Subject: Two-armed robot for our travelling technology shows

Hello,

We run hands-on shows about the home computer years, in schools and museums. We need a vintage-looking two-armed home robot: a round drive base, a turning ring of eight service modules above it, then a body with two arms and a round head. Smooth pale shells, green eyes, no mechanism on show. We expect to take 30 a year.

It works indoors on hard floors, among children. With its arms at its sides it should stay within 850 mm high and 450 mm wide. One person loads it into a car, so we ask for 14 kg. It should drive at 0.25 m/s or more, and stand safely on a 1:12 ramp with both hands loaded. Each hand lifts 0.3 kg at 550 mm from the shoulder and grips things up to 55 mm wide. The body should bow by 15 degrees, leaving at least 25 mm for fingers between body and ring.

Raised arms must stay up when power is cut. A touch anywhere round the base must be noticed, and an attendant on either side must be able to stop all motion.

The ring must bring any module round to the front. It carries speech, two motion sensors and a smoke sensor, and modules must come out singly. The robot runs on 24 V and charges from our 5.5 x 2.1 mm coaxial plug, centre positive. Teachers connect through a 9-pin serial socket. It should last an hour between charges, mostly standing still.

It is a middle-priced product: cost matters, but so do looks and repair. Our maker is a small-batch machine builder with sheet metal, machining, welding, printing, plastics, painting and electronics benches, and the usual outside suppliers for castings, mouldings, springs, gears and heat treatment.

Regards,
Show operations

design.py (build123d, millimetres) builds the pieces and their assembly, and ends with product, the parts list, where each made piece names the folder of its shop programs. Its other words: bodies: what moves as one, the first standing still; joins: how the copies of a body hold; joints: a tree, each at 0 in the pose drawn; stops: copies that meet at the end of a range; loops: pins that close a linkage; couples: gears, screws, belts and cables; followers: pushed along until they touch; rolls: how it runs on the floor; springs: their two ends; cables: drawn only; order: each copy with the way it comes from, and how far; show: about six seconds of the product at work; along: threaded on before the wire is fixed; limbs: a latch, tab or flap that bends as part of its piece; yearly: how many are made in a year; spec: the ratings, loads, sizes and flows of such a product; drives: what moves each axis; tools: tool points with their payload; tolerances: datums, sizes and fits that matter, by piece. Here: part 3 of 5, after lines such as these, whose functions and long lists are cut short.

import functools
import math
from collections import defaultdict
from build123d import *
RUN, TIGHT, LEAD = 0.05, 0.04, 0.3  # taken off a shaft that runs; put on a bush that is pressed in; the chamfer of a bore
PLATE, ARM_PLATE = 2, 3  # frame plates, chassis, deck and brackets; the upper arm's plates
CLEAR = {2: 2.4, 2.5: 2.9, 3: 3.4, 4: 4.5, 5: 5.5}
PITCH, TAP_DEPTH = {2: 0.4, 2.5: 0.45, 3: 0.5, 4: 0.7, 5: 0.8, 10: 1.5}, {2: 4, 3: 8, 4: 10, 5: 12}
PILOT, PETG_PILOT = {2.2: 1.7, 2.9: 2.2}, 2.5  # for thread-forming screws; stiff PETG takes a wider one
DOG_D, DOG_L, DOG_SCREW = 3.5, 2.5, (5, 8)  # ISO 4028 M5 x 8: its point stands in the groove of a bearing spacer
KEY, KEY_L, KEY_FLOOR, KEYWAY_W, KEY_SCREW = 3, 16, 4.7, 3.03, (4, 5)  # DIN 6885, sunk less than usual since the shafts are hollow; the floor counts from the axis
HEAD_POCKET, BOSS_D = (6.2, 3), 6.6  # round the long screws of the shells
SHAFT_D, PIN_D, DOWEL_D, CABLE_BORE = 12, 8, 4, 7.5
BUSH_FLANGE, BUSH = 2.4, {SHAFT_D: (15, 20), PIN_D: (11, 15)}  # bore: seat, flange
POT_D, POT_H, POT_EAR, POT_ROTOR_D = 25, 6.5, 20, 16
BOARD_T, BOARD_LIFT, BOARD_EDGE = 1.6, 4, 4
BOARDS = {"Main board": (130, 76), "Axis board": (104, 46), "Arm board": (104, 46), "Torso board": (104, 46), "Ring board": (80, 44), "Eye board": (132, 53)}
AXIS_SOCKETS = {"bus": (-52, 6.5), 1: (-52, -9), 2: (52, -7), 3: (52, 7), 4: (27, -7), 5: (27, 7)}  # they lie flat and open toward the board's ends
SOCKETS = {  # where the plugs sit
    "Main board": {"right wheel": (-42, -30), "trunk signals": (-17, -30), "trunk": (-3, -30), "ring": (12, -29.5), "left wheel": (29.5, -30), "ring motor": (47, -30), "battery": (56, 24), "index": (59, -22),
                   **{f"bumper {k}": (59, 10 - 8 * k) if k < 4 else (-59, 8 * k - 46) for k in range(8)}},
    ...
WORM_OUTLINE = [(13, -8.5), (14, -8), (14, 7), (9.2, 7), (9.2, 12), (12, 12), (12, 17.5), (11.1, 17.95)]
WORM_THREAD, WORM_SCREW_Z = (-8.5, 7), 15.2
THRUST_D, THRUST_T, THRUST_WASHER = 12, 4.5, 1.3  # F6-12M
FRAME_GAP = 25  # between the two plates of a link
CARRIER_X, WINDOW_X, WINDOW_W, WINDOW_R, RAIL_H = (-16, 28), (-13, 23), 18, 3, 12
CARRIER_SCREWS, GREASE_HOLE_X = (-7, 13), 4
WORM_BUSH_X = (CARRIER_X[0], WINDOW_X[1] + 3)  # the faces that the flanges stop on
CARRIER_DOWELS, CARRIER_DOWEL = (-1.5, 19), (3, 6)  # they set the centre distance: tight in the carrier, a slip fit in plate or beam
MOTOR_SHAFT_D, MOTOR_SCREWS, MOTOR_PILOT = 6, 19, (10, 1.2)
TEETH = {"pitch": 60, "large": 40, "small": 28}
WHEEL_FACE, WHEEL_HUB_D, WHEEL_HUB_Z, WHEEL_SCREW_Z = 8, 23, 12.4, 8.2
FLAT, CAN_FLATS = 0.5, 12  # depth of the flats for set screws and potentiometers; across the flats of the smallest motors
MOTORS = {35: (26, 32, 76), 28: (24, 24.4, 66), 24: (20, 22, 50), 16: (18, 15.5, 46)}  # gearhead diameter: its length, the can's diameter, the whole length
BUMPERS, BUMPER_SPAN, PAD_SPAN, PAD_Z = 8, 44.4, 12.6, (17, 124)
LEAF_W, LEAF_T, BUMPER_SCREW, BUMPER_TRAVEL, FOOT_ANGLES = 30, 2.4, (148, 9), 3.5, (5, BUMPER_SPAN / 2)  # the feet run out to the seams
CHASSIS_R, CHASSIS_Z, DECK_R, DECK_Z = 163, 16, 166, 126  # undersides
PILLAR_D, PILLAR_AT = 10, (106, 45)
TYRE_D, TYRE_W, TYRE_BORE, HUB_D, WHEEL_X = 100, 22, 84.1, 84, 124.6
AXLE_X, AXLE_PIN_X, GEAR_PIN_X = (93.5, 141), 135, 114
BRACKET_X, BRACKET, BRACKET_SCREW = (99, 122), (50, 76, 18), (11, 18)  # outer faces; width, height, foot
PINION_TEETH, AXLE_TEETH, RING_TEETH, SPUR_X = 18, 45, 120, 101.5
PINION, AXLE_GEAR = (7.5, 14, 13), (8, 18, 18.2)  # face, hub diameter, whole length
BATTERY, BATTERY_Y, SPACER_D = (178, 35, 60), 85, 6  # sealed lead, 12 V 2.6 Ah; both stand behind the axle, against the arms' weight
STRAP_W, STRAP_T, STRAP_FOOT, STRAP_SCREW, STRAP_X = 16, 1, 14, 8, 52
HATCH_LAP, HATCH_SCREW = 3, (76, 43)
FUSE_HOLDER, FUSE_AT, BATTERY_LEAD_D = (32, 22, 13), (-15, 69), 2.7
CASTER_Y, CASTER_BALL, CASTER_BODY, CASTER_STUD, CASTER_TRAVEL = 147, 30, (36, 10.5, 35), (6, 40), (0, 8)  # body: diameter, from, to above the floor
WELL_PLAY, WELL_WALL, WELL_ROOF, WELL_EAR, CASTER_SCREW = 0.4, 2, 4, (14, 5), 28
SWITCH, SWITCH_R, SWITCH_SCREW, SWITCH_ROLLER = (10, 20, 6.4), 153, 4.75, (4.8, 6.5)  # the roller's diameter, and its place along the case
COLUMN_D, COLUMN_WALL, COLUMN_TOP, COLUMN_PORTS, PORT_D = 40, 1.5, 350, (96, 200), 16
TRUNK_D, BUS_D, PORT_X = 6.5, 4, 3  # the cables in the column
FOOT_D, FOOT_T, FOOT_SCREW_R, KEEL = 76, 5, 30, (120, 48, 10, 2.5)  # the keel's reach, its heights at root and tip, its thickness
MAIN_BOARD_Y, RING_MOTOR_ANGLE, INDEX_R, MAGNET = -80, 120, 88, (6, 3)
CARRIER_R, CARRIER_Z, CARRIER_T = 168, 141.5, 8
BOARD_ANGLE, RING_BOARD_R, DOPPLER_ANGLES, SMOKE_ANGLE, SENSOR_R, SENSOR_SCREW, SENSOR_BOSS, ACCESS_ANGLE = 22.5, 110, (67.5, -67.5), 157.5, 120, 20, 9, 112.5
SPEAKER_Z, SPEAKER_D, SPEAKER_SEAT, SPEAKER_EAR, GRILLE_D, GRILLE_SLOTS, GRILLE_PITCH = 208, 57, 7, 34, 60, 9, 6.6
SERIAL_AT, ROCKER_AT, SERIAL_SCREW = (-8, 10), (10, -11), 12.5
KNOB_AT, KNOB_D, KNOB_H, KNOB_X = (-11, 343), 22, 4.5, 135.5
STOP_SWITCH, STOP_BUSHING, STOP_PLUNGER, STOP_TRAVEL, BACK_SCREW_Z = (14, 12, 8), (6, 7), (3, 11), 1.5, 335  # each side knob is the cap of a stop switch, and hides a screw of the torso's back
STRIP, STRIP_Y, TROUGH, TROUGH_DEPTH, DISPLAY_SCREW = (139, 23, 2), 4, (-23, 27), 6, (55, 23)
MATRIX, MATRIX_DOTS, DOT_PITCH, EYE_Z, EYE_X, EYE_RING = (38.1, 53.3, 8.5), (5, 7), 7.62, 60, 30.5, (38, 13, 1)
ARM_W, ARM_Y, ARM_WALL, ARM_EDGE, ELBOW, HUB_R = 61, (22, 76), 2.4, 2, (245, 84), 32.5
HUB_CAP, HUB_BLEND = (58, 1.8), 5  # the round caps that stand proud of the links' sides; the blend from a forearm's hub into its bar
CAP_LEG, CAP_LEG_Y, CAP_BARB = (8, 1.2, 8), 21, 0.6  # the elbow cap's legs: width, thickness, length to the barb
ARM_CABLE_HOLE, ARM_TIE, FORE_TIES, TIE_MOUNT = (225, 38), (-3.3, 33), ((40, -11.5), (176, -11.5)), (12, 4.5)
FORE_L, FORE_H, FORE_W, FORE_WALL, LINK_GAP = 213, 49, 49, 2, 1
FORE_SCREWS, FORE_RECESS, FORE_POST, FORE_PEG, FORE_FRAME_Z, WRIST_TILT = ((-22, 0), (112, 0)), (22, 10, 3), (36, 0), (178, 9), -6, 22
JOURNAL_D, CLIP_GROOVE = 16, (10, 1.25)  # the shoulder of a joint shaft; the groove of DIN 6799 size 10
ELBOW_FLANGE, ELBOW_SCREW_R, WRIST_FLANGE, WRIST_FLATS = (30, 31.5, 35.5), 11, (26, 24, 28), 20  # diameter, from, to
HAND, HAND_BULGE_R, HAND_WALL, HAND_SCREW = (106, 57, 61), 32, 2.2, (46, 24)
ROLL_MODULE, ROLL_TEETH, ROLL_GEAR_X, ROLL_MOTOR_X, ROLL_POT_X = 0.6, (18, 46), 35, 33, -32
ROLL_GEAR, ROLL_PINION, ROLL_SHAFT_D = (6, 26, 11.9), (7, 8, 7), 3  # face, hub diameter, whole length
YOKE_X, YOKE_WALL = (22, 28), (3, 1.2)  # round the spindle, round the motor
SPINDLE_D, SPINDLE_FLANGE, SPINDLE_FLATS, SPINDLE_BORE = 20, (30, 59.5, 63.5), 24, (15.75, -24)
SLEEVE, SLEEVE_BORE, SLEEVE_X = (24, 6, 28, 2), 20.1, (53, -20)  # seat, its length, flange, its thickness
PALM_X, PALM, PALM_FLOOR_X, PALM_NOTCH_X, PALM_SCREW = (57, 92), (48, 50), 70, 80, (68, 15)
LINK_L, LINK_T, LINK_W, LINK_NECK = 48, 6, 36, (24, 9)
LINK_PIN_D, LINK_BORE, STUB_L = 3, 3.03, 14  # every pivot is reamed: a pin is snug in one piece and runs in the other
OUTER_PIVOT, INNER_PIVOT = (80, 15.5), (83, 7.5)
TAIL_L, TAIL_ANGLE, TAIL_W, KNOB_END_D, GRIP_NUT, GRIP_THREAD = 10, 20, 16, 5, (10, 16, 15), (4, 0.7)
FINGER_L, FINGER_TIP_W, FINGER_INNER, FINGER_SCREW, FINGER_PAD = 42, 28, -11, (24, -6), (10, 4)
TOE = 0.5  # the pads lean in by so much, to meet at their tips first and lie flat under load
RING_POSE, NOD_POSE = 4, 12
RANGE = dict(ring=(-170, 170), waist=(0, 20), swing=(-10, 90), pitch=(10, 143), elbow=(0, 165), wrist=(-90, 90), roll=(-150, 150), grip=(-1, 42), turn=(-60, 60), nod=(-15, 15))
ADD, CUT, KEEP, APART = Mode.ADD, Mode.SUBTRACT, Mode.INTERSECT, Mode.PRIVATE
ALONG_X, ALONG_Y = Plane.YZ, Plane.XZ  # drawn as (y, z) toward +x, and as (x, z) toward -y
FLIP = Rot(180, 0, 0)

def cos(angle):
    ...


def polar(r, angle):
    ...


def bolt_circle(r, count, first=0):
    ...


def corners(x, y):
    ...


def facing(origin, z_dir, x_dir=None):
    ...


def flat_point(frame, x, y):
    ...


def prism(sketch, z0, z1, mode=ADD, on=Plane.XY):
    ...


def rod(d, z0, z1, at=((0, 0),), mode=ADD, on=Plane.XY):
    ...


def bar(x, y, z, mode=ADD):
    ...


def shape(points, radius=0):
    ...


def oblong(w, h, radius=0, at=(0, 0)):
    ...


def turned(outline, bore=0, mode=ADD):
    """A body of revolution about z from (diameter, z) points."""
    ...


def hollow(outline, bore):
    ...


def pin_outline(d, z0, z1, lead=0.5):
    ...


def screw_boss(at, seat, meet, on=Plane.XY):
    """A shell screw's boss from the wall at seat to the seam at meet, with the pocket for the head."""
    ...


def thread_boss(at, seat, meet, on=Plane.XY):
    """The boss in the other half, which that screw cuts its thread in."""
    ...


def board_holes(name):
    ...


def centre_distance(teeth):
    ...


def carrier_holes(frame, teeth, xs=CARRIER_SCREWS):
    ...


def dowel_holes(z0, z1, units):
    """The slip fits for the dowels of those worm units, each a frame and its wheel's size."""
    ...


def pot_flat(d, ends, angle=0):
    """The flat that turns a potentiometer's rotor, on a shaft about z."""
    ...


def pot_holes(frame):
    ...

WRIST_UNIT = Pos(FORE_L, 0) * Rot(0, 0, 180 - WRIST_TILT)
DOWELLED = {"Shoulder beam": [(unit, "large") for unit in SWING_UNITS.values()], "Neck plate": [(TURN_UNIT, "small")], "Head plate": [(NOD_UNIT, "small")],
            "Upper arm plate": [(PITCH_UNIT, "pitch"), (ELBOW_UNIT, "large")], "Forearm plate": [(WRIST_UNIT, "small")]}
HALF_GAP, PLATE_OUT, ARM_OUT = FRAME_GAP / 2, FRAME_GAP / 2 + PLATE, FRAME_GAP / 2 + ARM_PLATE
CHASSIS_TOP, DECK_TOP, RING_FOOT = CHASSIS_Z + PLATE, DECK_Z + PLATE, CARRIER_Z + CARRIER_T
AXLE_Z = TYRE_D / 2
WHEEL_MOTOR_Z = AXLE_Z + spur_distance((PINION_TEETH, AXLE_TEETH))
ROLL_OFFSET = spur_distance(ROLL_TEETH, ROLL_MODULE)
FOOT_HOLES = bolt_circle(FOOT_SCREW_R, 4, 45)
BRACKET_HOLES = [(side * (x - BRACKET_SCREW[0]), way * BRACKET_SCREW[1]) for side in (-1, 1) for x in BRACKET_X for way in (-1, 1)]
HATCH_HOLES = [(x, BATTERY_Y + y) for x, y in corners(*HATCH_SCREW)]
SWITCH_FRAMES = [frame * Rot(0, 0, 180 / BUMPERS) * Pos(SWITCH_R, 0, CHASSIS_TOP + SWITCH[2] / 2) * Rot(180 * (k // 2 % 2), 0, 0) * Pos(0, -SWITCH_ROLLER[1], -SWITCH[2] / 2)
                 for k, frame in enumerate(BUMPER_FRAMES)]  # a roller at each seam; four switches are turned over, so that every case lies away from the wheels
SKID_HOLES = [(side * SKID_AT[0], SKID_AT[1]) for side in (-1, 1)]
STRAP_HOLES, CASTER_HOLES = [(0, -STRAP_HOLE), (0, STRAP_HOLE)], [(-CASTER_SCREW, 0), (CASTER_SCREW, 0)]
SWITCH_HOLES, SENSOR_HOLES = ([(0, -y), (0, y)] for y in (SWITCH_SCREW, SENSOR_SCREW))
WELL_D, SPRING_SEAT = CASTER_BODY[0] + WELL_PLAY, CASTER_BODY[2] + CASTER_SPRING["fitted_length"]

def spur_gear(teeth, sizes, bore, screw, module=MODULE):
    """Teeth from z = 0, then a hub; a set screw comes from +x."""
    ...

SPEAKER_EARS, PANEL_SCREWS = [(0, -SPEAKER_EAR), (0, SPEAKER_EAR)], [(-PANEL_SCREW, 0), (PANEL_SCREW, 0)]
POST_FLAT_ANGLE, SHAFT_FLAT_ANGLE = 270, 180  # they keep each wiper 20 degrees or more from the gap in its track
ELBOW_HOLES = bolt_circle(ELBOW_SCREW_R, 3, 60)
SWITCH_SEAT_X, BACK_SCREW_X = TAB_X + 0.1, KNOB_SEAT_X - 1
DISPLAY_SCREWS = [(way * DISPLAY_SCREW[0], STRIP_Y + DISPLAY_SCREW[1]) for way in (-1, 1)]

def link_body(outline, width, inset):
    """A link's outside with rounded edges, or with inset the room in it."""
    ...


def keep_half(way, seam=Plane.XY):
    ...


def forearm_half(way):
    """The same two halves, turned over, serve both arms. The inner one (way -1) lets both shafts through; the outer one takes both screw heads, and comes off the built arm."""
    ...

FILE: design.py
def make_forearm_inner():
    return forearm_half(-1)


def make_elbow_cap():
    """Snaps onto the forearm, over the screw at its elbow. A blade under the notch lifts it off"""
    (d, h), (w, t, length), y = HUB_CAP, CAP_LEG, CAP_LEG_Y
    leg = [(y - t, 0), (y, 0), (y, -length), (y + CAP_BARB, -length - CAP_BARB), (y + CAP_BARB, -length - 1), (y - 0.4, -length - 3), (y - t, -length - 3)]
    with BuildPart() as p:
        rod(d, 0, h)
        fillet(p.edges().sort_by(Axis.Z)[-1], h / 2)
        bar((-d / 2, 2 - d / 2), (-3, 3), (0, 0.6), CUT)
        for side in (-1, 1):
            prism(shape([(side * y, z) for y, z in leg]), -w / 2, w / 2, on=ALONG_X)
    return p.part


def make_forearm_plate():
    """Two of these are the forearm's spine"""
    with BuildPart() as p:
        prism(shape([(-28.5, -8), (-12, -18), (FORE_L - 28, -18), (FORE_L - 8, -27), (FORE_L + 12, -26), (FORE_L + 26, -9), (FORE_L + 16, 18), (-12, 18), (-28.5, 8)], 5), 0, PLATE)
        prism(oblong(52, 20, 8, (73, 0)), 0, PLATE, CUT)
        prism(oblong(42, 20, 8, (145, 0)), 0, PLATE, CUT)
        rod(SHAFT_D + 0.1, 0, PLATE, mode=CUT)
        rod(BUSH[SHAFT_D][0], 0, PLATE, [(FORE_L, 0)], CUT)
        rod(CLEAR[3], 0, PLATE, [*ELBOW_HOLES, FORE_POST, *carrier_holes(WRIST_UNIT, TEETH["small"])], CUT)
        dowel_holes(0, PLATE, DOWELLED["Forearm plate"])
        rod(2, 0, PLATE, pot_holes(WRIST_UNIT), CUT)
        rod(BOSS_D + 0.3, 0, PLATE, FORE_SCREWS, CUT)
        rod(4.3, 0, PLATE, [FORE_PEG], CUT)
    return p.part


# ---------------------------------------------------------------- hand and gripper

WRIST_TO_HAND = FORE_FRAME_Z + FORE_W / 2 + LINK_GAP + HAND[2] / 2  # from the wrist wheel to the hand's middle
ROLL_AXIS = facing((0, 0, 0), (1, 0, 0), (0, 0, 1))  # z along the hand, x toward the forearm


def hand_screws(way):
    x, z = HAND_SCREW
    return [(x, -way * z), (-x, way * z)]

def hand_half(way):
    """The half toward +y (way 1) or -y. The two shut in the wrist shaft's flange, the roll sleeves, the roll motor and its potentiometer."""
    length, thick, width = HAND
    inside = [size / 2 - HAND_WALL + 0.5 for size in HAND]
    with BuildSketch(mode=APART) as s:
        Rectangle(length, thick)
        Circle(HAND_BULGE_R)
        fillet(s.vertices().filter_by(lambda v: abs(v.X) > HAND_BULGE_R), ARM_EDGE + 0.5)
    with BuildPart() as p:
        add(link_body(s.sketch, width, 0))
        prism(oblong(length - 2 * HAND_WALL, thick - 2 * HAND_WALL), HAND_WALL - width / 2, width / 2 - HAND_WALL, CUT)
        across = (-inside[1], inside[1])
        # seats for the sleeves, the motor, the potentiometer and the wrist shaft
        rod(SLEEVE[0] + 6, SLEEVE_X[0] - SLEEVE[1], inside[0], on=ALONG_X)
        bar((SLEEVE_X[1] - SLEEVE[1], SLEEVE_X[1] + SLEEVE[3] + 2), across, (-15.5, 15.5))
        bar((ROLL_POT_X - POT_H, ROLL_POT_X), across, (-15, 15))
        for x0, x1 in ((-2, 1.6), (-MOTORS[16][0] - 2, -MOTORS[16][0] + 2), (-40, -37)):
            bar((ROLL_MOTOR_X + x0, ROLL_MOTOR_X + x1), across, (-inside[2], -SPINDLE_D / 2 + 2))
        rod(WRIST_FLANGE[0] + 6, WRIST_TO_HAND - WRIST_FLANGE[2] - 2.5, inside[2])
        rod(SLEEVE[0], SLEEVE_X[1] - SLEEVE[1], SLEEVE_X[0], mode=CUT, on=ALONG_X)
        rod(SLEEVE[2] + 0.2, SLEEVE_X[1], SLEEVE_X[1] + SLEEVE[3] + 0.1, mode=CUT, on=ALONG_X)
        rod(POT_D, ROLL_POT_X - POT_H, ROLL_POT_X, mode=CUT, on=ALONG_X)
        bar((ROLL_POT_X - POT_H, ROLL_POT_X), (-3, 3), (-POT_EAR, POT_EAR), CUT)
        rod(16.2, ROLL_MOTOR_X - MOTORS[16][0], ROLL_MOTOR_X, [(0, -ROLL_OFFSET)], CUT, ALONG_X)
        bar((YOKE_X[0] - 1, YOKE_X[1] + 1), (-4, 4), (-ROLL_OFFSET - 8.25 - YOKE_WALL[1], 0), CUT)
        rod(13, ROLL_MOTOR_X, ROLL_GEAR_X, [(0, -ROLL_OFFSET)], CUT, ALONG_X)
        prism(oblong(CAN_FLATS, MOTORS[16][1], at=(0, -ROLL_OFFSET)), ROLL_MOTOR_X - MOTORS[16][2], ROLL_MOTOR_X - MOTORS[16][0], CUT, ALONG_X)
        prism(oblong(WRIST_FLANGE[0] + 0.4, WRIST_FLATS), *(WRIST_TO_HAND - z for z in WRIST_FLANGE[:0:-1]), CUT)
        rod(JOURNAL_D, WRIST_TO_HAND - WRIST_FLANGE[1], width / 2, mode=CUT)
        rod(CABLE_BORE + 5, SPINDLE_D / 2, width / 2, mode=CUT)
        keep_half(-way, ALONG_Y)
        for at in hand_screws(way):
            screw_boss(at, -way * thick / 2, 0, ALONG_Y)
        for at in hand_screws(-way):
            thread_boss(at, -way * thick / 2, 0, ALONG_Y)
    return p.part


def make_hand_front():
    return hand_half(-1)


def make_hand_back():
    return hand_half(1)


SLEEVE_OUTLINE = [(SLEEVE[0], -SLEEVE[1]), (SLEEVE[0], 0), (SLEEVE[2], 0), (SLEEVE[2], SLEEVE[3])]


def make_roll_sleeve():
    with BuildPart() as p:
        hollow(SLEEVE_OUTLINE, SLEEVE_BORE)
    return p.part


SPINDLE_OUTLINE = [(11, ROLL_POT_X - POT_H - 1), (SHAFT_D - RUN, ROLL_POT_X - POT_H - 0.5), (SHAFT_D - RUN, -28), (19, -28), (SPINDLE_D - 2 * RUN, -27.5), (SPINDLE_D - 2 * RUN, SPINDLE_FLANGE[1]), SPINDLE_FLANGE[:2], SPINDLE_FLANGE[::2]]
SPINDLE_SCREW_X, SPINDLE_FLAT_X, MOTOR_SEAT = sum(SPINDLE_FLANGE[1:]) / 2, (40.5, 47.5), (16.03, SPINDLE_FLANGE[2] - MOTORS[16][0] - 0.2)

SPINDLE_POT_FLAT = (SPINDLE_OUTLINE[0][1], ROLL_POT_X + 1)


def make_roll_spindle():
    """Turns the gripper, and holds the gripper's motor in its bore"""
    with BuildPart() as p:
        hollow(SPINDLE_OUTLINE, CABLE_BORE)
        (d, floor), (seat_d, seat), mouth = SPINDLE_BORE, MOTOR_SEAT, SPINDLE_FLANGE[2]
        turned([(d, floor), (d, seat), (seat_d, seat), (seat_d, mouth - LEAD), (seat_d + 2 * LEAD, mouth)], mode=CUT)
        for way in (-1, 1):
            bar((-20, 20), (way * SPINDLE_FLATS / 2, way * 20), SPINDLE_FLANGE[1:], CUT)
        bar((SPINDLE_D / 2 - FLAT, SPINDLE_D), (-10, 10), SPINDLE_FLAT_X, CUT)
        pot_flat(SHAFT_D, SPINDLE_POT_FLAT, SHAFT_FLAT_ANGLE)
        rod(2, 0, SPINDLE_D, [(0, SPINDLE_SCREW_X)], CUT, ALONG_X)
    return p.part


YOKE_BORES = [(SLEEVE_BORE, (0, 0)), (16 - RUN, (-ROLL_OFFSET, 0))]


def yoke_outline():
    with BuildSketch(mode=APART) as s:
        for (d, at), wall in zip(YOKE_BORES, YOKE_WALL):
            with Locations(at):
                Circle(round(d) / 2 + wall)
        fillet(s.vertices().filter_by(lambda v: abs(v.Y) > 1), 4)
    return s.sketch


def make_roll_yoke():
    """Pressed on the roll motor and running on the spindle, it keeps their gears in mesh"""
    with BuildPart() as p:
        prism(yoke_outline(), 0, YOKE_X[1] - YOKE_X[0])
        for d, at in YOKE_BORES:
            rod(d, 0, YOKE_X[1] - YOKE_X[0], [at], CUT)
    return p.part


def make_roll_gear():
    return spur_gear(ROLL_TEETH[1], ROLL_GEAR, SPINDLE_D, 3, ROLL_MODULE)


def make_roll_pinion():
    return spur_gear(ROLL_TEETH[0], ROLL_PINION, ROLL_SHAFT_D, 0, ROLL_MODULE)


PALM_SCREWS = [(PALM_SCREW[0], way * PALM_SCREW[1]) for way in (-1, 1)]
LINK_PIN_L, PALM_PIVOTS = 45, [(LINK_PIN_D, OUTER_PIVOT), (LINK_BORE, INNER_PIVOT)]
PIN_END = LINK_PIN_L / 2 + 0.2  # the floor of the pins' holes in the gripper's shells


def gripper_half(way):
    """The gripper's head closes on the spindle's flange, and holds the ends of the link pins."""
    (x0, x1), (thick, width), room = PALM_X, PALM, LINK_W / 2 + 0.3
    with BuildPart() as p:
        bar(PALM_X, (-thick / 2, thick / 2), (-width / 2, width / 2))
        fillet(p.edges(), 1.5)
        bar((PALM_FLOOR_X, x1 - 2), (-room, room), (2.5 - width / 2, width / 2 - 2.5), CUT)
        for side in (-1, 1):
            bar((PALM_NOTCH_X, x1), (-room, room), (side * 4, side * width / 2), CUT)
        rod(SPINDLE_D + 5, SLEEVE_X[0] + SLEEVE[3] + 0.2, x0, on=ALONG_X)
        rod(SPINDLE_D, SLEEVE_X[0], SPINDLE_FLANGE[1], mode=CUT, on=ALONG_X)
        prism(oblong(SPINDLE_FLATS, SPINDLE_FLANGE[0] + 0.4), *SPINDLE_FLANGE[1:], CUT, ALONG_X)
        rod(8, x0, PALM_FLOOR_X, mode=CUT, on=ALONG_X)
        keep_half(-way, ALONG_Y)
        for at in PALM_SCREWS:
            (screw_boss if way > 0 else thread_boss)(at, -way * thick / 2, 0, ALONG_Y)
        for d, (x, z) in PALM_PIVOTS:
            rod(d, -PIN_END, PIN_END, [(x, -z), (x, z)], CUT, ALONG_Y)
            for side in (-1, 1):
                with Locations(facing((x, way * room, side * z), (0, way, 0))):
                    Cone(d / 2 + LEAD, d / 2, LEAD, align=(Align.CENTER, Align.CENTER, Align.MIN), mode=CUT)
    return p.part


def make_gripper_front():
    return gripper_half(-1)


def make_gripper_back():
    return gripper_half(1)


def finger_link():
    """A flat link from its pivot along +x, narrowed where it enters the finger."""
    with BuildSketch(mode=APART) as s:
        SlotCenterPoint((LINK_L / 2, 0), (LINK_L, 0), LINK_T)
    prism(s.sketch, -LINK_W / 2, LINK_W / 2, on=ALONG_Y)
    for way in (-1, 1):
        bar((LINK_L - LINK_NECK[1], LINK_L + LINK_T), (way * LINK_NECK[0] / 2, way * LINK_W), (-LINK_T, LINK_T), CUT)


def make_outer_link():
    """A bell crank: the round end of its tail lies in the nut's groove."""
    with BuildPart() as p:
        finger_link()
        with BuildSketch(mode=APART) as tail:
            Polygon((0, -2.9), (TAIL_L, -1.4), (TAIL_L, 1.4), (0, 2.9), align=None)
            with Locations((TAIL_L, 0)):
                Circle(KNOB_END_D / 2)
        prism(Rot(0, 0, -90 - TAIL_ANGLE) * tail.sketch, -TAIL_W / 2, TAIL_W / 2, on=ALONG_Y)
        rod(LINK_BORE, -LINK_W, LINK_W, [(0, 0), (LINK_L, 0)], CUT, ALONG_Y)
    return p.part


def make_inner_link():
    """Keeps the finger parallel; it is forked round the nut, and swings on a steel dowel that is pressed through each prong."""
    with BuildPart() as p:
        finger_link()
        rod(LINK_PIN_D - TIGHT, -LINK_W, LINK_W, mode=CUT, on=ALONG_Y)
        bar((-LINK_T, 7), (-TAIL_W / 2 - 0.5, TAIL_W / 2 + 0.5), (-LINK_T, LINK_T), CUT)
        rod(LINK_BORE, -LINK_W, LINK_W, [(LINK_L, 0)], CUT, ALONG_Y)
    return p.part


FINGER_PIVOTS = [(0, 0), (INNER_PIVOT[0] - OUTER_PIVOT[0], INNER_PIVOT[1] - OUTER_PIVOT[1])]
FINGER_PIN_L = 32
FINGER_PIN_END, TOE_ANGLE = FINGER_PIN_L / 2 + 0.2, math.degrees(math.atan2(TOE, FINGER_L - FINGER_PAD[0]))


def finger_outline(x0):
    """The finger seen on its pad, from x0 to the tip."""
    half = [(x0, LINK_W / 2), (FINGER_PAD[0], LINK_W / 2), (FINGER_L, FINGER_TIP_W / 2)]
    return shape(list(dict.fromkeys(half + [(x, -y) for x, y in half[::-1]])))


def finger_half(way):
    """From the outer link's upper pin; the pad's face looks toward -z."""
    room = LINK_NECK[0] / 2 + 0.3
    with BuildPart() as p:
        prism(shape([(-4, 4), (-2, FINGER_INNER), (FINGER_PAD[0], FINGER_INNER), (FINGER_L, FINGER_INNER - TOE), (FINGER_L, FINGER_INNER + 4.5), (5, 4)]), -LINK_W / 2, LINK_W / 2, on=ALONG_Y)
        prism(finger_outline(-4), FINGER_INNER - TOE, 4, KEEP)
        prism(shape([(-5, 5), (-5, FINGER_INNER - 1), (6.6, FINGER_INNER - 1), (6.6, -4), (3.6, -3), (3.6, 5)]), -room, room, CUT, ALONG_Y)
        split(bisect_by=ALONG_Y, keep=Keep.BOTTOM if way > 0 else Keep.TOP)
        rod(LINK_PIN_D, -FINGER_PIN_END, FINGER_PIN_END, FINGER_PIVOTS, CUT, ALONG_Y)
        if way > 0:
            rod(2.4, -LINK_W, 0, [FINGER_SCREW], CUT, ALONG_Y)
            rod(4.7, -LINK_W, -13, [FINGER_SCREW], CUT, ALONG_Y)
        else:
            rod(PILOT[2.2], 0, 10, [FINGER_SCREW], CUT, ALONG_Y)
    return p.part


def make_finger_half():
    return finger_half(-1)


def make_finger_cap():
    return finger_half(1)


def make_finger_pad():
    with BuildPart() as p:
        prism(finger_outline(FINGER_PAD[0]), 0, FINGER_PAD[1])
    return p.part


NUT_GROOVE, NUT_WEB = KNOB_END_D + 0.3, 5.8


def make_gripper_nut():
    """A groove on each side takes an outer link's tail"""
    with BuildPart() as p:
        Box(*GRIP_NUT)
        for side in (-1, 1):
            bar((-NUT_GROOVE / 2, NUT_GROOVE / 2), (-TAIL_W, TAIL_W), (side * NUT_WEB / 2, side * TAIL_W), CUT)
        rod(GRIP_THREAD[0], -TAIL_W, TAIL_W, mode=CUT, on=ALONG_X)
    return p.part


# ---------------------------------------------------------------- boards


def board_outline(name):
    w, h = BOARDS[name]
    if name == "Eye board":
        return [(-w / 2, -h / 2), (w / 2, -h / 2), (w / 2, 11), (w / 2 - 8, h / 2), (8 - w / 2, h / 2), (-w / 2, 11)]
    return corners(w / 2, h / 2)


def board_hole_d(name):
    return 2.7 if name == "Eye board" else 3.2


def bare_board(name):
    with BuildPart() as p:
        prism(shape(board_outline(name)), 0, BOARD_T)
        rod(board_hole_d(name), 0, BOARD_T, board_holes(name), CUT)
        if SOCKETS[name] is AXIS_SOCKETS:  # the pegs of the Micro-Fit 3.0 socket
            x, y = SOCKETS[name]["bus"]
            rod(3, 0, BOARD_T, [(x + 5.15, y + way * 2.35) for way in (-1, 1)], CUT)
    return p.part


def make_main_board():
    return bare_board("Main board")


def make_axis_board():
    return bare_board("Axis board")


def make_arm_board():
    return bare_board("Arm board")


def make_torso_board():
    return bare_board("Torso board")


def make_ring_board():
    return bare_board("Ring board")


def make_eye_board():
    return bare_board("Eye board")


# ---------------------------------------------------------------- bought parts

HEADS = {"ISO7380": {2.5: (4.7, 1.4), 3: (5.7, 1.65), 4: (7.6, 2.2), 5: (9.5, 2.75)}, "ISO4762": {3: (5.5, 3)}, "ISO7045": {2: (4, 1.6)}, "TAPPING": {2.2: (4.2, 1.8), 2.9: (5.5, 2.4)}}
KEYS = {2.5: 1.5, 3: 2, 4: 2.5, 5: 3}
MOTOR_HOLES, MOTOR_TAP, LONG_SHAFT = [(-MOTOR_SCREWS / 2, 0), (MOTOR_SCREWS / 2, 0)], 6, 44
MOTOR_FLAT, WAIST_SCREW_L, GRIP_SCREW_L = MOTOR_SHAFT_D / 2 - FLAT, 75, 26
POT_HOLES, POT_EAR_T, POT_GRIP, STUD_L = [(-POT_EAR, 0), (POT_EAR, 0)], 2, 0.09, 6
ROLLER_W, ROLLER_STUD, SPEAKER_RIM, BATTERY_TAB_X, BATTERY_TAB_H = 9, 13, 5, 74, 6
SWITCH_LEVER, SWITCH_HINGE, SWITCH_SWING, SWITCH_TAG = (0.4, 3.6, 1.6), (SWITCH[0] / 2, -8), 14, 7.5  # thickness, width, knuckle
SEAM_EDGE = polar(CHASSIS_R + BUMPER_TRAVEL, 180 / BUMPERS - FOOT_ANGLES[1])  # a foot's corner, from the seam
SWITCH_TIP = (SEAM_EDGE[0] - math.sqrt((SWITCH_ROLLER[0] / 2) ** 2 - SEAM_EDGE[1] ** 2) - SWITCH_R, SWITCH_ROLLER[1])


def hexagon(across_flats):
    return shape(bolt_circle(across_flats / 2 / cos(30), 6))


def make_screw(standard, d, length):
    head_d, head_h = HEADS[standard][d]
    tip = [(0.2 * d, -length), (d, 0.8 * d - length)] if standard == "TAPPING" else [(0.77 * d, -length), (d, 0.12 * d - length)]
    rim, top = {"ISO7380": (0.2, 0.55), "ISO4762": (0.9, 0.9)}.get(standard, (0.5, 0.65))
    with BuildPart() as p:
        turned([*tip, (d, 0), (head_d, 0), (head_d, rim * head_h), (top * head_d, head_h)])
        if standard in ("ISO7380", "ISO4762"):
            prism(hexagon(KEYS[d] + 0.5 * (standard == "ISO4762")), 0.3 * head_h, head_h, CUT)
        else:
            for angle in (0, 90):
                prism(Rot(0, 0, angle) * oblong(0.55 * head_d, 0.12 * head_d), 0.4 * head_h, head_h, CUT)
    return p.part


def make_set_screw(d, length):
    with BuildPart() as p:
        turned([(0.77 * d, -length), (d, 0.12 * d - length), (d, 0)])
        prism(hexagon(d / 2), -0.4 * d, 0, CUT)
    return p.part


def make_dog_screw():
    d, length = DOG_SCREW
    with BuildPart() as p:
        turned([(DOG_D - RUN, -length), (DOG_D - RUN, DOG_L - length), (0.84 * d, DOG_L - length), (d, DOG_L + 0.08 * d - length), (d, 0)])
        prism(hexagon(d / 2), -0.4 * d, 0, CUT)
    return p.part


def make_key():
    """In its wheel's frame."""
    middle = (WHEEL_HUB_Z - WHEEL_FACE / 2) / 2
    with BuildPart() as p:
        bar((KEY_FLOOR, KEY_FLOOR + KEY), (-KEY / 2, KEY / 2), (middle - KEY_L / 2, middle + KEY_L / 2))
        chamfer(p.edges(), 0.2)
    return p.part


def make_dowel(d, length):
    with BuildPart() as p:
        turned(pin_outline(d, 0, length, d / 10))
    return p.part


def make_tube(d, bore, z0, z1):
    """Spacers, standoffs, washers, inserts, bearing rings and the magnet."""
    with BuildPart() as p:
        turned([(d, z0), (d, z1)], bore)
    return p.part


def make_hex_nut(across_flats, d, height):
    with BuildPart() as p:
        prism(hexagon(across_flats), 0, height)
        rod(d, 0, height, mode=CUT)
    return p.part


def make_lock_nut(across_flats, d, body, height):
    with BuildPart() as p:
        prism(hexagon(across_flats), 0, body)
        turned([(0.95 * across_flats, body), (0.8 * across_flats, height)])
        rod(d, 0, height, mode=CUT)
    return p.part


def make_clinch_nut(d, shank_d, body_d):
    with BuildPart() as p:
        turned([(shank_d, -0.9), (shank_d, 0), (body_d, 0), (body_d, d / 2)], d)
    return p.part


def make_elbow_standoff():
    with BuildPart() as p:
        prism(hexagon(5.5), 0, FRAME_GAP)
        turned([(2.3, -STUD_L), (3, 0.4 - STUD_L), (3, 0)])
        rod(3, FRAME_GAP - TAP_DEPTH[3], FRAME_GAP, mode=CUT)
    return p.part


def make_thrust_bearing():
    """The housing washer, with the caged balls on it."""
    with BuildPart() as p:
        turned([(THRUST_D, 0), (THRUST_D, THRUST_WASHER), (THRUST_D - 1, THRUST_WASHER), (THRUST_D - 1, THRUST_T - THRUST_WASHER)], MOTOR_SHAFT_D + 0.2)
    return p.part


def make_cable_tie(w, h):
    """A tie on its mount, round cables that run along x."""
    size, height = TIE_MOUNT
    with BuildPart() as p:
        prism(oblong(size, size, 1), 0, 1.5)
        prism(oblong(6, w + 2, 0.5), 1.5, height)
        prism(oblong(w + 1.6, h + 1.6, 1.7, (0, height + h / 2)), -1.25, 1.25, on=ALONG_X)
        prism(oblong(w, h, 0.9, (0, height + h / 2)), -2, 2, CUT, ALONG_X)
    return p.part


def make_e_clip():
    """DIN 6799 size 10, open toward +x."""
    with BuildPart() as p:
        turned([(20, 0), (20, 1.2)], 10)
        prism(shape([(0, -4.2), (12, -4.6), (12, 4.6), (0, 4.2)]), 0, 1.2, CUT)
    return p.part


def make_gearmotor(d, shaft_d=MOTOR_SHAFT_D):
    """The face lies on z = 0; the leads leave the far end."""
    head, can, length = MOTORS[d]
    with BuildPart() as p:
        turned([(can - 2, -length), (can, 1 - length), (can, -head), (d, -head), (d, 0)])
        if shaft_d == MOTOR_SHAFT_D:
            rod(MOTOR_PILOT[0] - RUN, 0, MOTOR_PILOT[1])
            rod(2.5, -MOTOR_TAP, 0, MOTOR_HOLES, CUT)
        else:
            for way in (-1, 1):
                bar((-d, d), (way * CAN_FLATS / 2, way * d), (-length, -head), CUT)
        rod(shaft_d, -MOTOR_TAP, MOTOR_PILOT[1], mode=CUT)
    return p.part


def make_motor_shaft(length, flat, d=MOTOR_SHAFT_D):
    with BuildPart() as p:
        turned([(d - TIGHT, -MOTOR_TAP), (d - TIGHT, length - 0.4), (d - 0.8, length)])
        bar((d / 2 - FLAT, d), (-d, d), flat, CUT)
    return p.part


def make_roll_shaft():
    """Knurled for its pinion."""
    with BuildPart() as p:
        turned([(ROLL_SHAFT_D - TIGHT, -MOTOR_TAP), (ROLL_SHAFT_D - TIGHT, 1.5), (ROLL_SHAFT_D + TIGHT, 1.5), (ROLL_SHAFT_D + TIGHT, 8), (ROLL_SHAFT_D - 0.6, 8.5)])
    return p.part


def make_lead_screw(d, length, shaft_d):
    with BuildPart() as p:
        turned([(shaft_d - TIGHT, -MOTOR_TAP), (shaft_d - TIGHT, 2), (d, 2), (d, length - d / 10), (0.8 * d, length)])
    return p.part


def make_potentiometer():
    """A hollow-shaft potentiometer with two ears; its plug sits on the one toward +x."""
    with BuildPart() as p:
        rod(POT_D, 0, POT_H)
        prism(oblong(2 * POT_EAR + 6, 6, 2.9), 0, POT_EAR_T)
        bar((POT_D / 2 - 1, POT_EAR - 4), (-3, 3), (0, POT_H - 1))
        rod(POT_ROTOR_D + 0.1, 0, POT_H, mode=CUT)
        rod(CLEAR[2], 0, POT_EAR_T, POT_HOLES, CUT)
    return p.part


def make_pot_rotor(shaft_d):
    """Its sprung fingers grip the shaft, and the flat in its bore takes the shaft's. The wiper is at the flat; the track's gap is at the plug."""
    with BuildPart() as p:
        turned([(POT_ROTOR_D, 0.2), (POT_ROTOR_D, POT_H - 0.2)], shaft_d - POT_GRIP)
        bar((shaft_d / 2 - FLAT, shaft_d / 2), (-3, 3), (0.2, POT_H - 0.2))
    return p.part


def make_caster():
    """The floor is at z = 0; the stud is on top."""
    (d, lip, top), (stud_d, stud_l) = CASTER_BODY, CASTER_STUD
    with BuildPart() as p:
        turned([(d - 5, lip), (d, lip + 4), (d, top - 0.5), (d - 1, top), (stud_d, top), (stud_d, top + stud_l - 0.6), (stud_d - 1.2, top + stud_l)])
        with Locations((0, 0, CASTER_BALL / 2)):
            Sphere(CASTER_BALL / 2 + RUN, mode=CUT)
    return p.part


def make_caster_ball():
    with BuildPart() as p:
        Sphere(CASTER_BALL / 2)
    return p.part


def make_roller_stud():
    with BuildPart() as p:
        turned([(4.2, -ROLLER_STUD), (5, 0.4 - ROLLER_STUD), (5, 0), (10, 0), (10, 0.5), (8, 0.5), (8, ROLLER_W + 0.7), (10, ROLLER_W + 0.7), (10, ROLLER_W + 1.5)])
        prism(hexagon(3), ROLLER_W - 1.5, ROLLER_W + 1.5, CUT)
    return p.part


def make_battery():
    """Two 4.8 mm tabs stand on top."""
    x, y, z = BATTERY
    with BuildPart() as p:
        bar((-x / 2, x / 2), (-y / 2, y / 2), (0, z))
        fillet(p.edges().filter_by(Axis.Z), 2)
        for side in (-1, 1):
            bar((side * BATTERY_TAB_X - 0.4, side * BATTERY_TAB_X + 0.4), (-2.4, 2.4), (z, z + BATTERY_TAB_H))
    return p.part


def make_switch(lever):
    """It lies flat. A bumper's has its lead moulded into the face toward -x; the reed switch has tags there."""
    x, y, z = SWITCH
    with BuildPart() as p:
        prism(oblong(x, y, 0.5), 0, z)
        rod(CLEAR[2], 0, z, SWITCH_HOLES, CUT)
        if lever:
            rod(SWITCH_LEVER[2] + RUN, (z - SWITCH_LEVER[1] - RUN) / 2, (z + SWITCH_LEVER[1] + RUN) / 2, [SWITCH_HINGE], CUT)
        else:
            for tag in (-SWITCH_TAG, SWITCH_TAG):
                bar((-x / 2 - 3, -x / 2), (tag - 0.3, tag + 0.3), (z / 2 - 1.4, z / 2 + 1.4))
    return p.part


def make_switch_lever():
    """Its roller rests on the feet of two bumpers, and either presses it. The switch trips after 2 mm, 1.2 mm before the bumper meets its stop."""
    (t, w, knuckle), (x0, y0), (x1, y1) = SWITCH_LEVER, SWITCH_HINGE, SWITCH_TIP
    heights = (SWITCH[2] - w) / 2, (SWITCH[2] + w) / 2
    with BuildPart() as p:
        prism(shape([(x0 + t, y0), (x1 + t, y1), (x1, y1), (x0, y0)]), *heights)
        rod(knuckle, *heights, [SWITCH_HINGE])
        rod(SWITCH_ROLLER[0], *heights, [SWITCH_TIP])
    return p.part


def make_fuse_holder():
    """Both leads leave the face toward -x."""
    x, y, z = FUSE_HOLDER
    with BuildPart() as p:
        prism(oblong(x, y, 2), 0, z)
    return p.part


def make_sensor(height):
    with BuildPart() as p:
        prism(oblong(22, 30, 3), 0, height)
        prism(oblong(10, 2 * SENSOR_SCREW + 8, 3), 0, PLATE)
        rod(CLEAR[3], 0, PLATE, SENSOR_HOLES, CUT)
    return p.part


def make_speaker():
    """Its rim lies on z = 0, its magnet toward -z."""
    with BuildPart() as p:
        turned([(26, -20), (26, -12), (SPEAKER_D - 8, -SPEAKER_RIM - 1), (SPEAKER_D, -SPEAKER_RIM - 1), (SPEAKER_D, 0)])
        prism(oblong(8, 2 * SPEAKER_EAR + 8, 3), -SPEAKER_RIM - 1, -SPEAKER_RIM)
        turned([(14, -8), (SPEAKER_D - 6, 0)], mode=CUT)
        rod(3.2, -SPEAKER_RIM - 1, 0, SPEAKER_EARS, CUT)
    return p.part


def make_jack():
    with BuildPart() as p:
        turned([(6.5, -13), (6.5, -8), (8, -8), (8, 0), (10, 0), (10, 2)])
        rod(5.7, -7, 2, mode=CUT)
        rod(2, -7, 0.5)
    return p.part


def make_rocker():
    with BuildPart() as p:
        prism(oblong(19, 12.7), -11, 0)
        prism(oblong(21, 15), 0, 2)
        prism(shape([(-8.3, 2), (8.3, 2), (8.3, 5), (0, 3), (-8.3, 3)]), -5, 5, on=ALONG_Y)
        for x in (-3.5, 3.5):
            bar((x - 0.4, x + 0.4), (-2.4, 2.4), (-17.1, -11))
    return p.part


def make_serial_socket():
    """D-sub 9; its flange bears on z = 0 from below."""
    with BuildPart() as p:
        prism(oblong(31, 12.5, 1), -2, 0)
        prism(oblong(19, 10.5, 2), -9, -2)
        prism(shape([(-7.4, -4), (7.4, -4), (8.8, 4), (-8.8, 4)], 2), 0, 6)
        rod(1, 2, 6, [(2.77 * (k - (n - 1) / 2), y) for n, y in ((5, 1.42), (4, -1.42)) for k in range(n)], CUT)
        rod(3, -2, 0, [(-SERIAL_SCREW, 0), (SERIAL_SCREW, 0)], CUT)
    return p.part


def make_display():
    """Its board bears on z = 0 from below; the digits look through the chest panel's window."""
    with BuildPart() as p:
        prism(oblong(STRIP[0] - 5, 46, 1, (0, STRIP_Y + 4)), -BOARD_T, 0)
        prism(oblong(STRIP[0] - 9, STRIP[1] - 7, at=(0, STRIP_Y)), 0, 0.8)
        prism(oblong(60, 14, at=(0, STRIP_Y - 4)), -BOARD_T - 4, -BOARD_T)
        rod(2.5, -BOARD_T, 0, DISPLAY_SCREWS, CUT)
    return p.part


def make_led_matrix():
    (w, h, t), (columns, rows) = MATRIX, MATRIX_DOTS
    with BuildPart() as p:
        prism(oblong(w - 0.1, h), 0, t)
        with Locations((0, 0, t)):
            with GridLocations(DOT_PITCH, DOT_PITCH, columns, rows):
                Hole(2.5, 0.3)
    return p.part


def make_grommet(hole_d, wall=PLATE):
    with BuildPart() as p:
        turned([(hole_d + 3, -1), (hole_d + 3, 0), (hole_d, 0), (hole_d, wall), (hole_d + 3, wall), (hole_d + 3, wall + 1)], hole_d - 2.5)
    return p.part


def make_column_grommet():
    """Bent as it sits in the column's wall. Its membrane grips the trunk and the ring cable."""
    ring = lambda lip: turned([(COLUMN_D + 2 * lip, -PORT_D), (COLUMN_D + 2 * lip, PORT_D)], COLUMN_D - 2 * COLUMN_WALL - 2 * lip)
    with BuildPart(mode=APART) as wall:
        ring(0)
        rod(PORT_D, 0, COLUMN_D, mode=CUT, on=ALONG_Y)
    with BuildPart() as p:
        ring(1)
        rod(PORT_D + 3, 0, COLUMN_D, mode=KEEP, on=ALONG_Y)
        add(wall.part, mode=CUT)
        for d, x in ((TRUNK_D, -PORT_X), (BUS_D, PORT_X)):
            rod(d, 0, COLUMN_D, [(x, 0)], CUT, ALONG_Y)
    return p.part


def make_stop_switch():
    """Its case bears on z = 0 from below, with two tags; the threaded bushing stands on top."""
    (depth, w, h), (d, length) = STOP_SWITCH, STOP_BUSHING
    with BuildPart() as p:
        prism(oblong(w, h, 0.5), -depth, 0)
        for x in (-2.4, 2.4):
            bar((x - 0.4, x + 0.4), (-1, 1), (-depth - 4, -depth))
        rod(d, 0, length)
        rod(STOP_PLUNGER[0] + RUN, -STOP_TRAVEL - 2, length, mode=CUT)
    return p.part


def make_knob():
    """It is pressed on the stop switch's plunger."""
    with BuildPart() as p:
        turned([(KNOB_D, 0), (KNOB_D, KNOB_H - 1.5), (KNOB_D - 3, KNOB_H)])
        rod(KNOB_D - 3, 0, 1.2, mode=CUT)
        rod(STOP_PLUNGER[0] - RUN, 0, SWITCH_SEAT_X + STOP_PLUNGER[1] - KNOB_X, mode=CUT)
    return p.part


# ---------------------------------------------------------------- assembly

places, bodies = defaultdict(list), defaultdict(list, base=[])
joins, joints, couples, loops, limbs, stops, followers, springs, drives, tools, cables = ([] for _ in range(11))
WORLD, UP, DOWN = Location(), (0, 0, 1), (0, 0, -1)
X, Y = (1, 0, 0), (0, 1, 0)

# Gearmotors of the worm units. The planetary gearhead passes 0.8 of the torque, the greased worm between its thrust bearings 0.4; twice the rating is there for a short time
WORM_MOTORS = {"Shoulder motor": (35, 0.025, 7000, 24), "Elbow motor": (28, 0.014, 6000, 24), "Small motor": (24, 0.006, 6000, 20)}  # diameter, N m, rpm, gearhead
WORM_EFFICIENCY, PEAK = 0.32, 2


def point(frame, *at):
    return [round(v, 3) for v in (frame * Pos(*at)).position] if at else point(frame, 0, 0, 0)


def heading(frame, way=UP):
    return [round(v, 6) for v in (frame * Pos(*way)).position - frame.position]


def place(piece, frame, body):
    places[piece].append(frame)
    bodies[body].append(f"{piece}-{len(places[piece])}")
    return bodies[body][-1]


class Bench:
    """What is built in one place, step by step. Ways and paths count in the frame of the piece that is put."""

    def __init__(self, name, body):
        self.name, self.body, self.steps = name, body, []

    def step(self, copies, frame, way, travel):
        path = isinstance(way, list)
        self.steps.append({"put": copies, "path": [heading(frame, move) for move in way]} if path else {"put": copies, "from": heading(frame, way), "travel": travel})

    def put(self, piece, frame, way=UP, travel=40, body=None, join=None):
        copy = place(piece, frame, body or self.body)
        self.step([copy], frame, way, travel)
        if join:
            joins.extend([copy, other, join[0]] for other in join[1:])
        return copy

    def put_each(self, piece, frame, holes, way=UP, travel=40, body=None):
        copies = [place(piece, frame * Pos(*at), body or self.body) for at in holes]
        self.step(copies, frame, way, travel)
        return copies

    def unit(self, piece, frame, part, part_frame, part_body, way=UP, travel=40, body=None):
        """A bought unit with a part that moves."""
        copies = [place(piece, frame, body or self.body), place(part, part_frame, part_body)]
        self.step(copies, frame, way, travel)
        return copies

    def screws(self, size, frame, holes=((0, 0),), body=None):
        return self.put_each("Screw " + size, frame, holes, travel=float(size.split("x")[1]) + 2, body=body)

    def set_screw(self, d, length, frame, z, flat, body=None):
        return self.put(f"Set screw M{d}x{length}", frame * facing((flat + length, 0, z), X), travel=length + 6, body=body)

    def dog_screw(self, frame, z, body, tip):
        return self.put("Dog screw", frame * facing((tip + DOG_SCREW[1], 0, z), X), travel=DOG_SCREW[1] + 4, body=body)

    def keyed_wheel(self, piece, frame, body, way_frame, way, travel):
        """A worm wheel with its key tight in the bore, ready for the shaft."""
        b = Bench(body + " wheel", body)
        wheel = b.put(piece, frame)
        b.put("Key", frame, travel=KEY_L + 2)
        self.take(b, way_frame, way, travel)
        return wheel

    def lock_wheel(self, frame, body, over_key=True):
        """The set screw of the worm wheel at frame: on its key, or in the second hole, on the shaft."""
        self.set_screw(*KEY_SCREW, frame if over_key else frame * Rot(0, 0, 90), WHEEL_SCREW_Z, KEY_FLOOR + KEY if over_key else (SHAFT_D - RUN) / 2, body)

    def bolts(self, size, nut, frame, holes, grip):
        """Screws from the face at frame, into nuts on the far side of grip."""
        self.screws(size, frame, holes)
        self.put_each(nut, face_at(frame, -grip, -1), [(x, -y) for x, y in holes], travel=6)

    def take(self, bench, frame=WORLD, way=UP, travel=150):
        self.steps.append({"group": bench.name, "steps": bench.steps})
        self.step(["@" + bench.name], frame, way, travel)

    def board(self, name, frame, screw="M3x6"):
        """A board on its four standoffs or spacers over the face at frame."""
        self.put(name, frame * Pos(0, 0, BOARD_LIFT), travel=15)
        self.screws(screw, frame * Pos(0, 0, BOARD_LIFT + BOARD_T), board_holes(name))

    def pot(self, frame, bore, shaft_body, flat, body=None, screws=True):
        """A potentiometer on the face at frame, for a shaft whose flat looks along the x of the frame flat; returns its rotor."""
        rotor = facing(frame.position, heading(frame), heading(flat, X))
        copies = self.unit(f"Potentiometer {bore}", frame, f"Potentiometer rotor {bore}", rotor, shaft_body, travel=20, body=body)
        if screws:
            self.screws("M2x4", frame * Pos(0, 0, POT_EAR_T), POT_HOLES)
        return copies[1]


def joint(name, on, moves, frame, way=UP, kind="hinge", **more):
    joints.append({"name": name, "type": kind, "on": on, "moves": moves, "at": point(frame), "axis": heading(frame, way), **more})


def span(axis, pose=0):
    return [end - pose for end in RANGE[axis]]

def geared(name, rotor, on, frame, ratio, between, motor, rated, speed, **more):
    """The motor's shaft turns about the z of frame, and follows its joint."""
    joint(rotor, on, rotor, frame)
    couples.append({"follows": rotor, "drive": name, "ratio": ratio, "between": between, **more})
    drives.append({"joint": name, "by": motor, "rated": round(rated, 2), "peak": round(PEAK * rated, 2), "speed": round(speed, 1)})


def mesh_spin(gear, teeth, pinion, pinion_teeth):
    """How far a pinion stands turned from pointing away from its gear, so that their teeth mesh."""
    toward = (gear.inverse() * pinion).position
    lag = math.degrees(math.atan2(toward.Y, toward.X)) % (360 / teeth)
    return (lag * teeth / pinion_teeth + 180 / pinion_teeth) % (360 / pinion_teeth)


class WormDrive:
    """A worm unit in mesh with the wheel at that frame."""

    def __init__(self, name, body, unit, wheel, size, motor, faces=(-1, 1)):
        self.name, self.body, self.unit, self.teeth, self.rating = name, body, unit, TEETH[size], WORM_MOTORS[motor]
        self.axis = unit * Pos(0, centre_distance(self.teeth))
        tooth = (unit.inverse() * wheel * Pos(1, 0)).position
        self.worm_frame = self.axis * facing((0, 0, 0), X, (0, -1, 0)) * Rot(0, 0, self.teeth * (math.degrees(math.atan2(tooth.Y, tooth.X)) - 90))
        rotor, face = name + " worm", self.axis * facing((CARRIER_X[1], 0, 0), (-1, 0, 0), Y)
        b = self.bench = Bench(name + " drive", body)
        carrier = b.put("Worm carrier", self.axis)
        for x, way in zip(WORM_BUSH_X, (-1, 1)):
            b.put("Worm bush", self.axis * facing((x, 0, 0), (way, 0, 0), Y), travel=12, join=("press", carrier))
        for way in faces:
            dowels = b.put_each("Dowel 3x6", face_at(self.axis, way * (PLATE_OUT - CARRIER_DOWEL[1]), way), [(x, 0) for x in CARRIER_DOWELS], travel=8)
            joins.extend([dowel, carrier, "press"] for dowel in dowels)
        for x, way in zip(WINDOW_X, (1, -1)):
            seat = self.axis * facing((x, 0, 0), (way, 0, 0), Y)
            b.unit("Thrust bearing", seat, "Thrust bearing washer", seat, rotor, X, 25)
        self.worm = place("Worm", self.worm_frame, rotor)
        b.step([self.worm], self.axis, Y, 25)
        b.step([place("Worm shim", self.worm_frame * Pos(0, 0, WORM_OUTLINE[-1][1]), rotor)], self.axis, Y, 25)
        self.motor = b.unit(motor, face, motor + " shaft", self.worm_frame * Pos(0, 0, CARRIER_X[1]) * FLIP, rotor, DOWN, LONG_SHAFT + 5)
        b.screws("M2.5x10", face * Pos(0, 0, CARRIER_X[1] - WINDOW_X[1]), MOTOR_HOLES)
        b.set_screw(3, 3, self.worm_frame, WORM_SCREW_Z, MOTOR_FLAT, rotor)
        self.tail = self.axis * Pos(CARRIER_X[1] + MOTORS[self.rating[0]][2], 0)  # the far end of the motor

    def screws(self, bench, way, size="M3x6", z=PLATE_OUT, xs=CARRIER_SCREWS):
        bench.screws(size, self.axis * facing((0, 0, way * z), (0, 0, way), X), [(x, 0) for x in xs])

    def turns(self, on, moves, frame, limits, wheel):
        """Makes the joint about the z of frame, and its drive."""
        joint(self.name, on, moves, frame, range=limits)
        sense = round(Vector(heading(frame)).dot(Vector(heading(self.unit)))) * (1 if self.body == on else -1)
        _, torque, rpm, head = self.rating
        geared(self.name, self.name + " worm", self.body, self.worm_frame, sense * self.teeth, [self.worm, wheel], self.motor, torque * head * self.teeth * WORM_EFFICIENCY, 6 * rpm / head / self.teeth)


def clinch(bench, plate, face, holes):
    """Standoffs pressed through the plate, to stand on the face at that frame."""
    joins.extend([copy, plate, "press"] for copy in bench.put_each("Clinch standoff", face * Pos(0, 0, -PLATE), holes, DOWN, 10))


def clinch_nuts(bench, plate, size, face, holes):
    joins.extend([nut, plate, "press"] for nut in bench.put_each("Clinch nut " + size, face, holes, travel=6))


def heat_set(bench, shell, frame):
    bench.put("Insert", frame, travel=25, join=("press", shell))  # knurled, and set with heat


def bushed_plate(bench, piece, frame, bushes, way=UP, board=None):
    """A frame plate with its bushes, nuts and a board's standoffs pressed in; frame is the plate's, and each of those has its own."""
    b = Bench(f"{piece.lower()} {len(places[piece]) + 1}", bench.body)
    plate = b.put(piece, frame)
    for bush, at in bushes:
        b.put(bush, at, travel=10, join=("press", plate))
    if board:
        clinch(b, plate, board, board_holes("Axis board"))
    bench.take(b, frame, way, 60)
    return plate


def face_at(frame, z, way):
    """The frame on the face at that height which looks up (way 1) or down."""
    return frame * facing((0, 0, z), (0, 0, way), X)


# ---- base

robot = Bench("robot", "base")
LEADS = {}  # where each electric part's leads leave it


def wheel_drive(name, frame):
    """frame's +x points outward along the axle."""
    wheel, rotor = name + " wheel", name + " wheel pinion"
    outward = lambda x, z=AXLE_Z, x_dir=DOWN: frame * facing((x, 0, z), X, x_dir)
    face, pinion_at = outward(BRACKET_X[0] - PLATE, WHEEL_MOTOR_Z, Y), outward(SPUR_X, WHEEL_MOTOR_Z, UP)
    nuts = lambda x: [("Clinch nut M4", frame * Pos(x - BRACKET_SCREW[0], way * BRACKET_SCREW[1], CHASSIS_TOP + PLATE)) for way in (-1, 1)]
    bracket = lambda x: bushed_plate(b, "Axle bracket", frame * Pos(x, 0, CHASSIS_TOP), [("Pin bush", outward(x)), *nuts(x)], X)
    b = Bench(name + " wheel drive", "base")
    bracket(BRACKET_X[0])
    motor = b.unit("Wheel motor", face, "Wheel motor shaft", outward(BRACKET_X[0] - PLATE, WHEEL_MOTOR_Z, UP), rotor, DOWN)
    b.screws("M2.5x6", face * Pos(0, 0, PLATE), MOTOR_HOLES)
    pinion = b.put("Pinion", pinion_at, body=rotor)
    b.set_screw(3, 3, pinion_at, (PINION[0] + PINION[2]) / 2, MOTOR_FLAT, rotor)
    axle = b.put("Axle", outward(0), travel=60, body=wheel)
    gear = b.put("Axle gear", outward(SPUR_X), travel=60, body=wheel)
    cross_pin = lambda x: b.put("Dowel 3x18", outward(x) * facing((-9, 0, 0), X), travel=60, body=wheel, join=("press", axle))
    cross_pin(GEAR_PIN_X)
    bracket(BRACKET_X[1])
    hub = b.put("Wheel hub", outward(WHEEL_X), body=wheel)
    cross_pin(AXLE_PIN_X)
    tyre = b.put("Tyre", outward(WHEEL_X), body=wheel, join=("glue", hub))
    robot.take(b)
    joint(wheel, "base", wheel, outward(WHEEL_X))
    geared(wheel, rotor, "base", pinion_at, -AXLE_TEETH / PINION_TEETH, [pinion, gear], motor, 1.3, 344)
    return [wheel, tyre]


def build_caster(name, side):
    """The front one stands rigid on a spacer, against tipping. The rear one is sprung, and its nut is set so that the ball just touches the floor."""
    frame, sprung = Pos(0, side * CASTER_Y), side > 0
    body, ball, seat = name + " caster" if sprung else "base", frame * Pos(0, 0, CASTER_BALL / 2), frame * Pos(0, 0, CASTER_BODY[2])
    b = Bench(name + " stabiliser", "base")
    well = b.put("Caster well", frame)
    filler = b.put("Caster spring" if sprung else "Caster spacer", seat, DOWN, 50)
    unit, _ = b.unit("Caster", frame, "Caster ball", ball, name + " ball", DOWN, 65, body)
    nut = b.put("Lock nut M6", frame * Pos(0, 0, SPRING_SEAT + WELL_ROOF), travel=15, body=body)
    robot.take(b, travel=80)
    robot.bolts("M4x14", "Lock nut M4", face_at(frame, CHASSIS_Z, -1), CASTER_HOLES, PLATE + WELL_EAR[1])
    if sprung:
        joint(body, "base", body, seat, kind="slide", range=list(CASTER_TRAVEL))
        stops.extend({"joint": body, "at": end, "between": [copy, well]} for end, copy in zip(CASTER_TRAVEL, (nut, unit)))
        springs.append({"copy": filler, "from": [body, point(seat)], "to": ["base", point(frame, 0, 0, SPRING_SEAT)]})
    joint(name + " ball", body, name + " ball", ball, kind="ball", slack=True)


def fit_batteries():
    """They go in from below, last, and come out the same way on the slack of their leads."""
    bay = Pos(0, BATTERY_Y, CHASSIS_Z)
    front = Bench("front battery", "base")
    battery = front.put("Battery", bay * Rot(0, 0, 180) * Pos(0, BATTERY[1] / 2))
    front.put("Battery fuse", Pos(*FUSE_AT, CHASSIS_Z + BATTERY[2]), travel=10, join=("glue", battery))
    robot.take(front, way=DOWN, travel=80)
    robot.put("Battery", bay * Pos(0, BATTERY[1] / 2), DOWN, 75)
    robot.put("Battery hatch", bay * Pos(0, 0, -PLATE), DOWN, 20)
    robot.screws("M4x6", face_at(bay, -PLATE, -1), corners(*HATCH_SCREW))


def build_chassis():
    under, top = face_at(WORLD, CHASSIS_Z, -1), Pos(0, 0, CHASSIS_TOP)
    clinch_nuts(robot, robot.put("Chassis", Pos(0, 0, CHASSIS_Z)), "M4", top, HATCH_HOLES)
    column = Bench("column", "base")
    tube = column.put("Column", WORLD)
    foot = column.put("Column foot", top, DOWN, join=("weld", tube))  # MIG fillets
    column.put("Keel", top * ALONG_X.location * Pos(0, 0, -KEEL[3] / 2), (-1, 0, 0), join=("weld", tube, foot))
    robot.take(column)
    robot.screws("M5x10", under, FOOT_HOLES)
    robot.put("Column grommet", Pos(0, 0, COLUMN_PORTS[0]), (0, -1, 0), 12)
    for name, side in (("front", -1), ("rear", 1)):
        build_caster(name, side)
        seat, strap = top * Pos(side * STRAP_X, BATTERY_Y), Bench(f"battery strap {side}", "base")
        clinch_nuts(strap, strap.put("Battery strap", seat), "M3", seat * Pos(0, 0, STRAP_T), STRAP_HOLES)
        robot.take(strap, travel=120)
        robot.screws("M3x5", face_at(seat, -PLATE, -1), STRAP_HOLES)
    for k, seat in enumerate(SWITCH_FRAMES):
        lever, (x, y) = f"bumper {k} lever", flat_point(seat, 0, 0)
        _, roller = robot.unit("Bumper switch", seat, "Switch lever", seat, lever, tuple(heading(seat)))
        followers.append({"joint": lever, "between": [roller, f"bumper {k}", f"bumper {(k + 1) % BUMPERS}"], "toward": -1})
        joint(lever, "base", lever, seat * Pos(*SWITCH_HINGE, SWITCH[2] / 2), range=[0, SWITCH_SWING])
        robot.bolts("M2x10", "Nut M2", facing((x, y, CHASSIS_Z), DOWN, heading(seat, X)), SWITCH_HOLES, PLATE + SWITCH[2])
    robot.put_each("Skid", WORLD, SKID_HOLES, DOWN, 10)
    robot.screws("2.9x9.5", top, SKID_HOLES)
    wheels = [wheel_drive("left", WORLD), wheel_drive("right", Rot(0, 0, 180))]
    robot.screws("M4x6", under, BRACKET_HOLES)
    robot.put_each("Pillar", top, corners(*PILLAR_AT), travel=120)
    robot.screws("M4x8", under, corners(*PILLAR_AT))
    return wheels


RING = Rot(0, 0, RING_POSE)
RING_GEAR = RING * Pos(0, 0, CARRIER_Z - WHEEL_FACE)
MAIN_BOARD = face_at(Pos(0, MAIN_BOARD_Y), DECK_Z, -1)
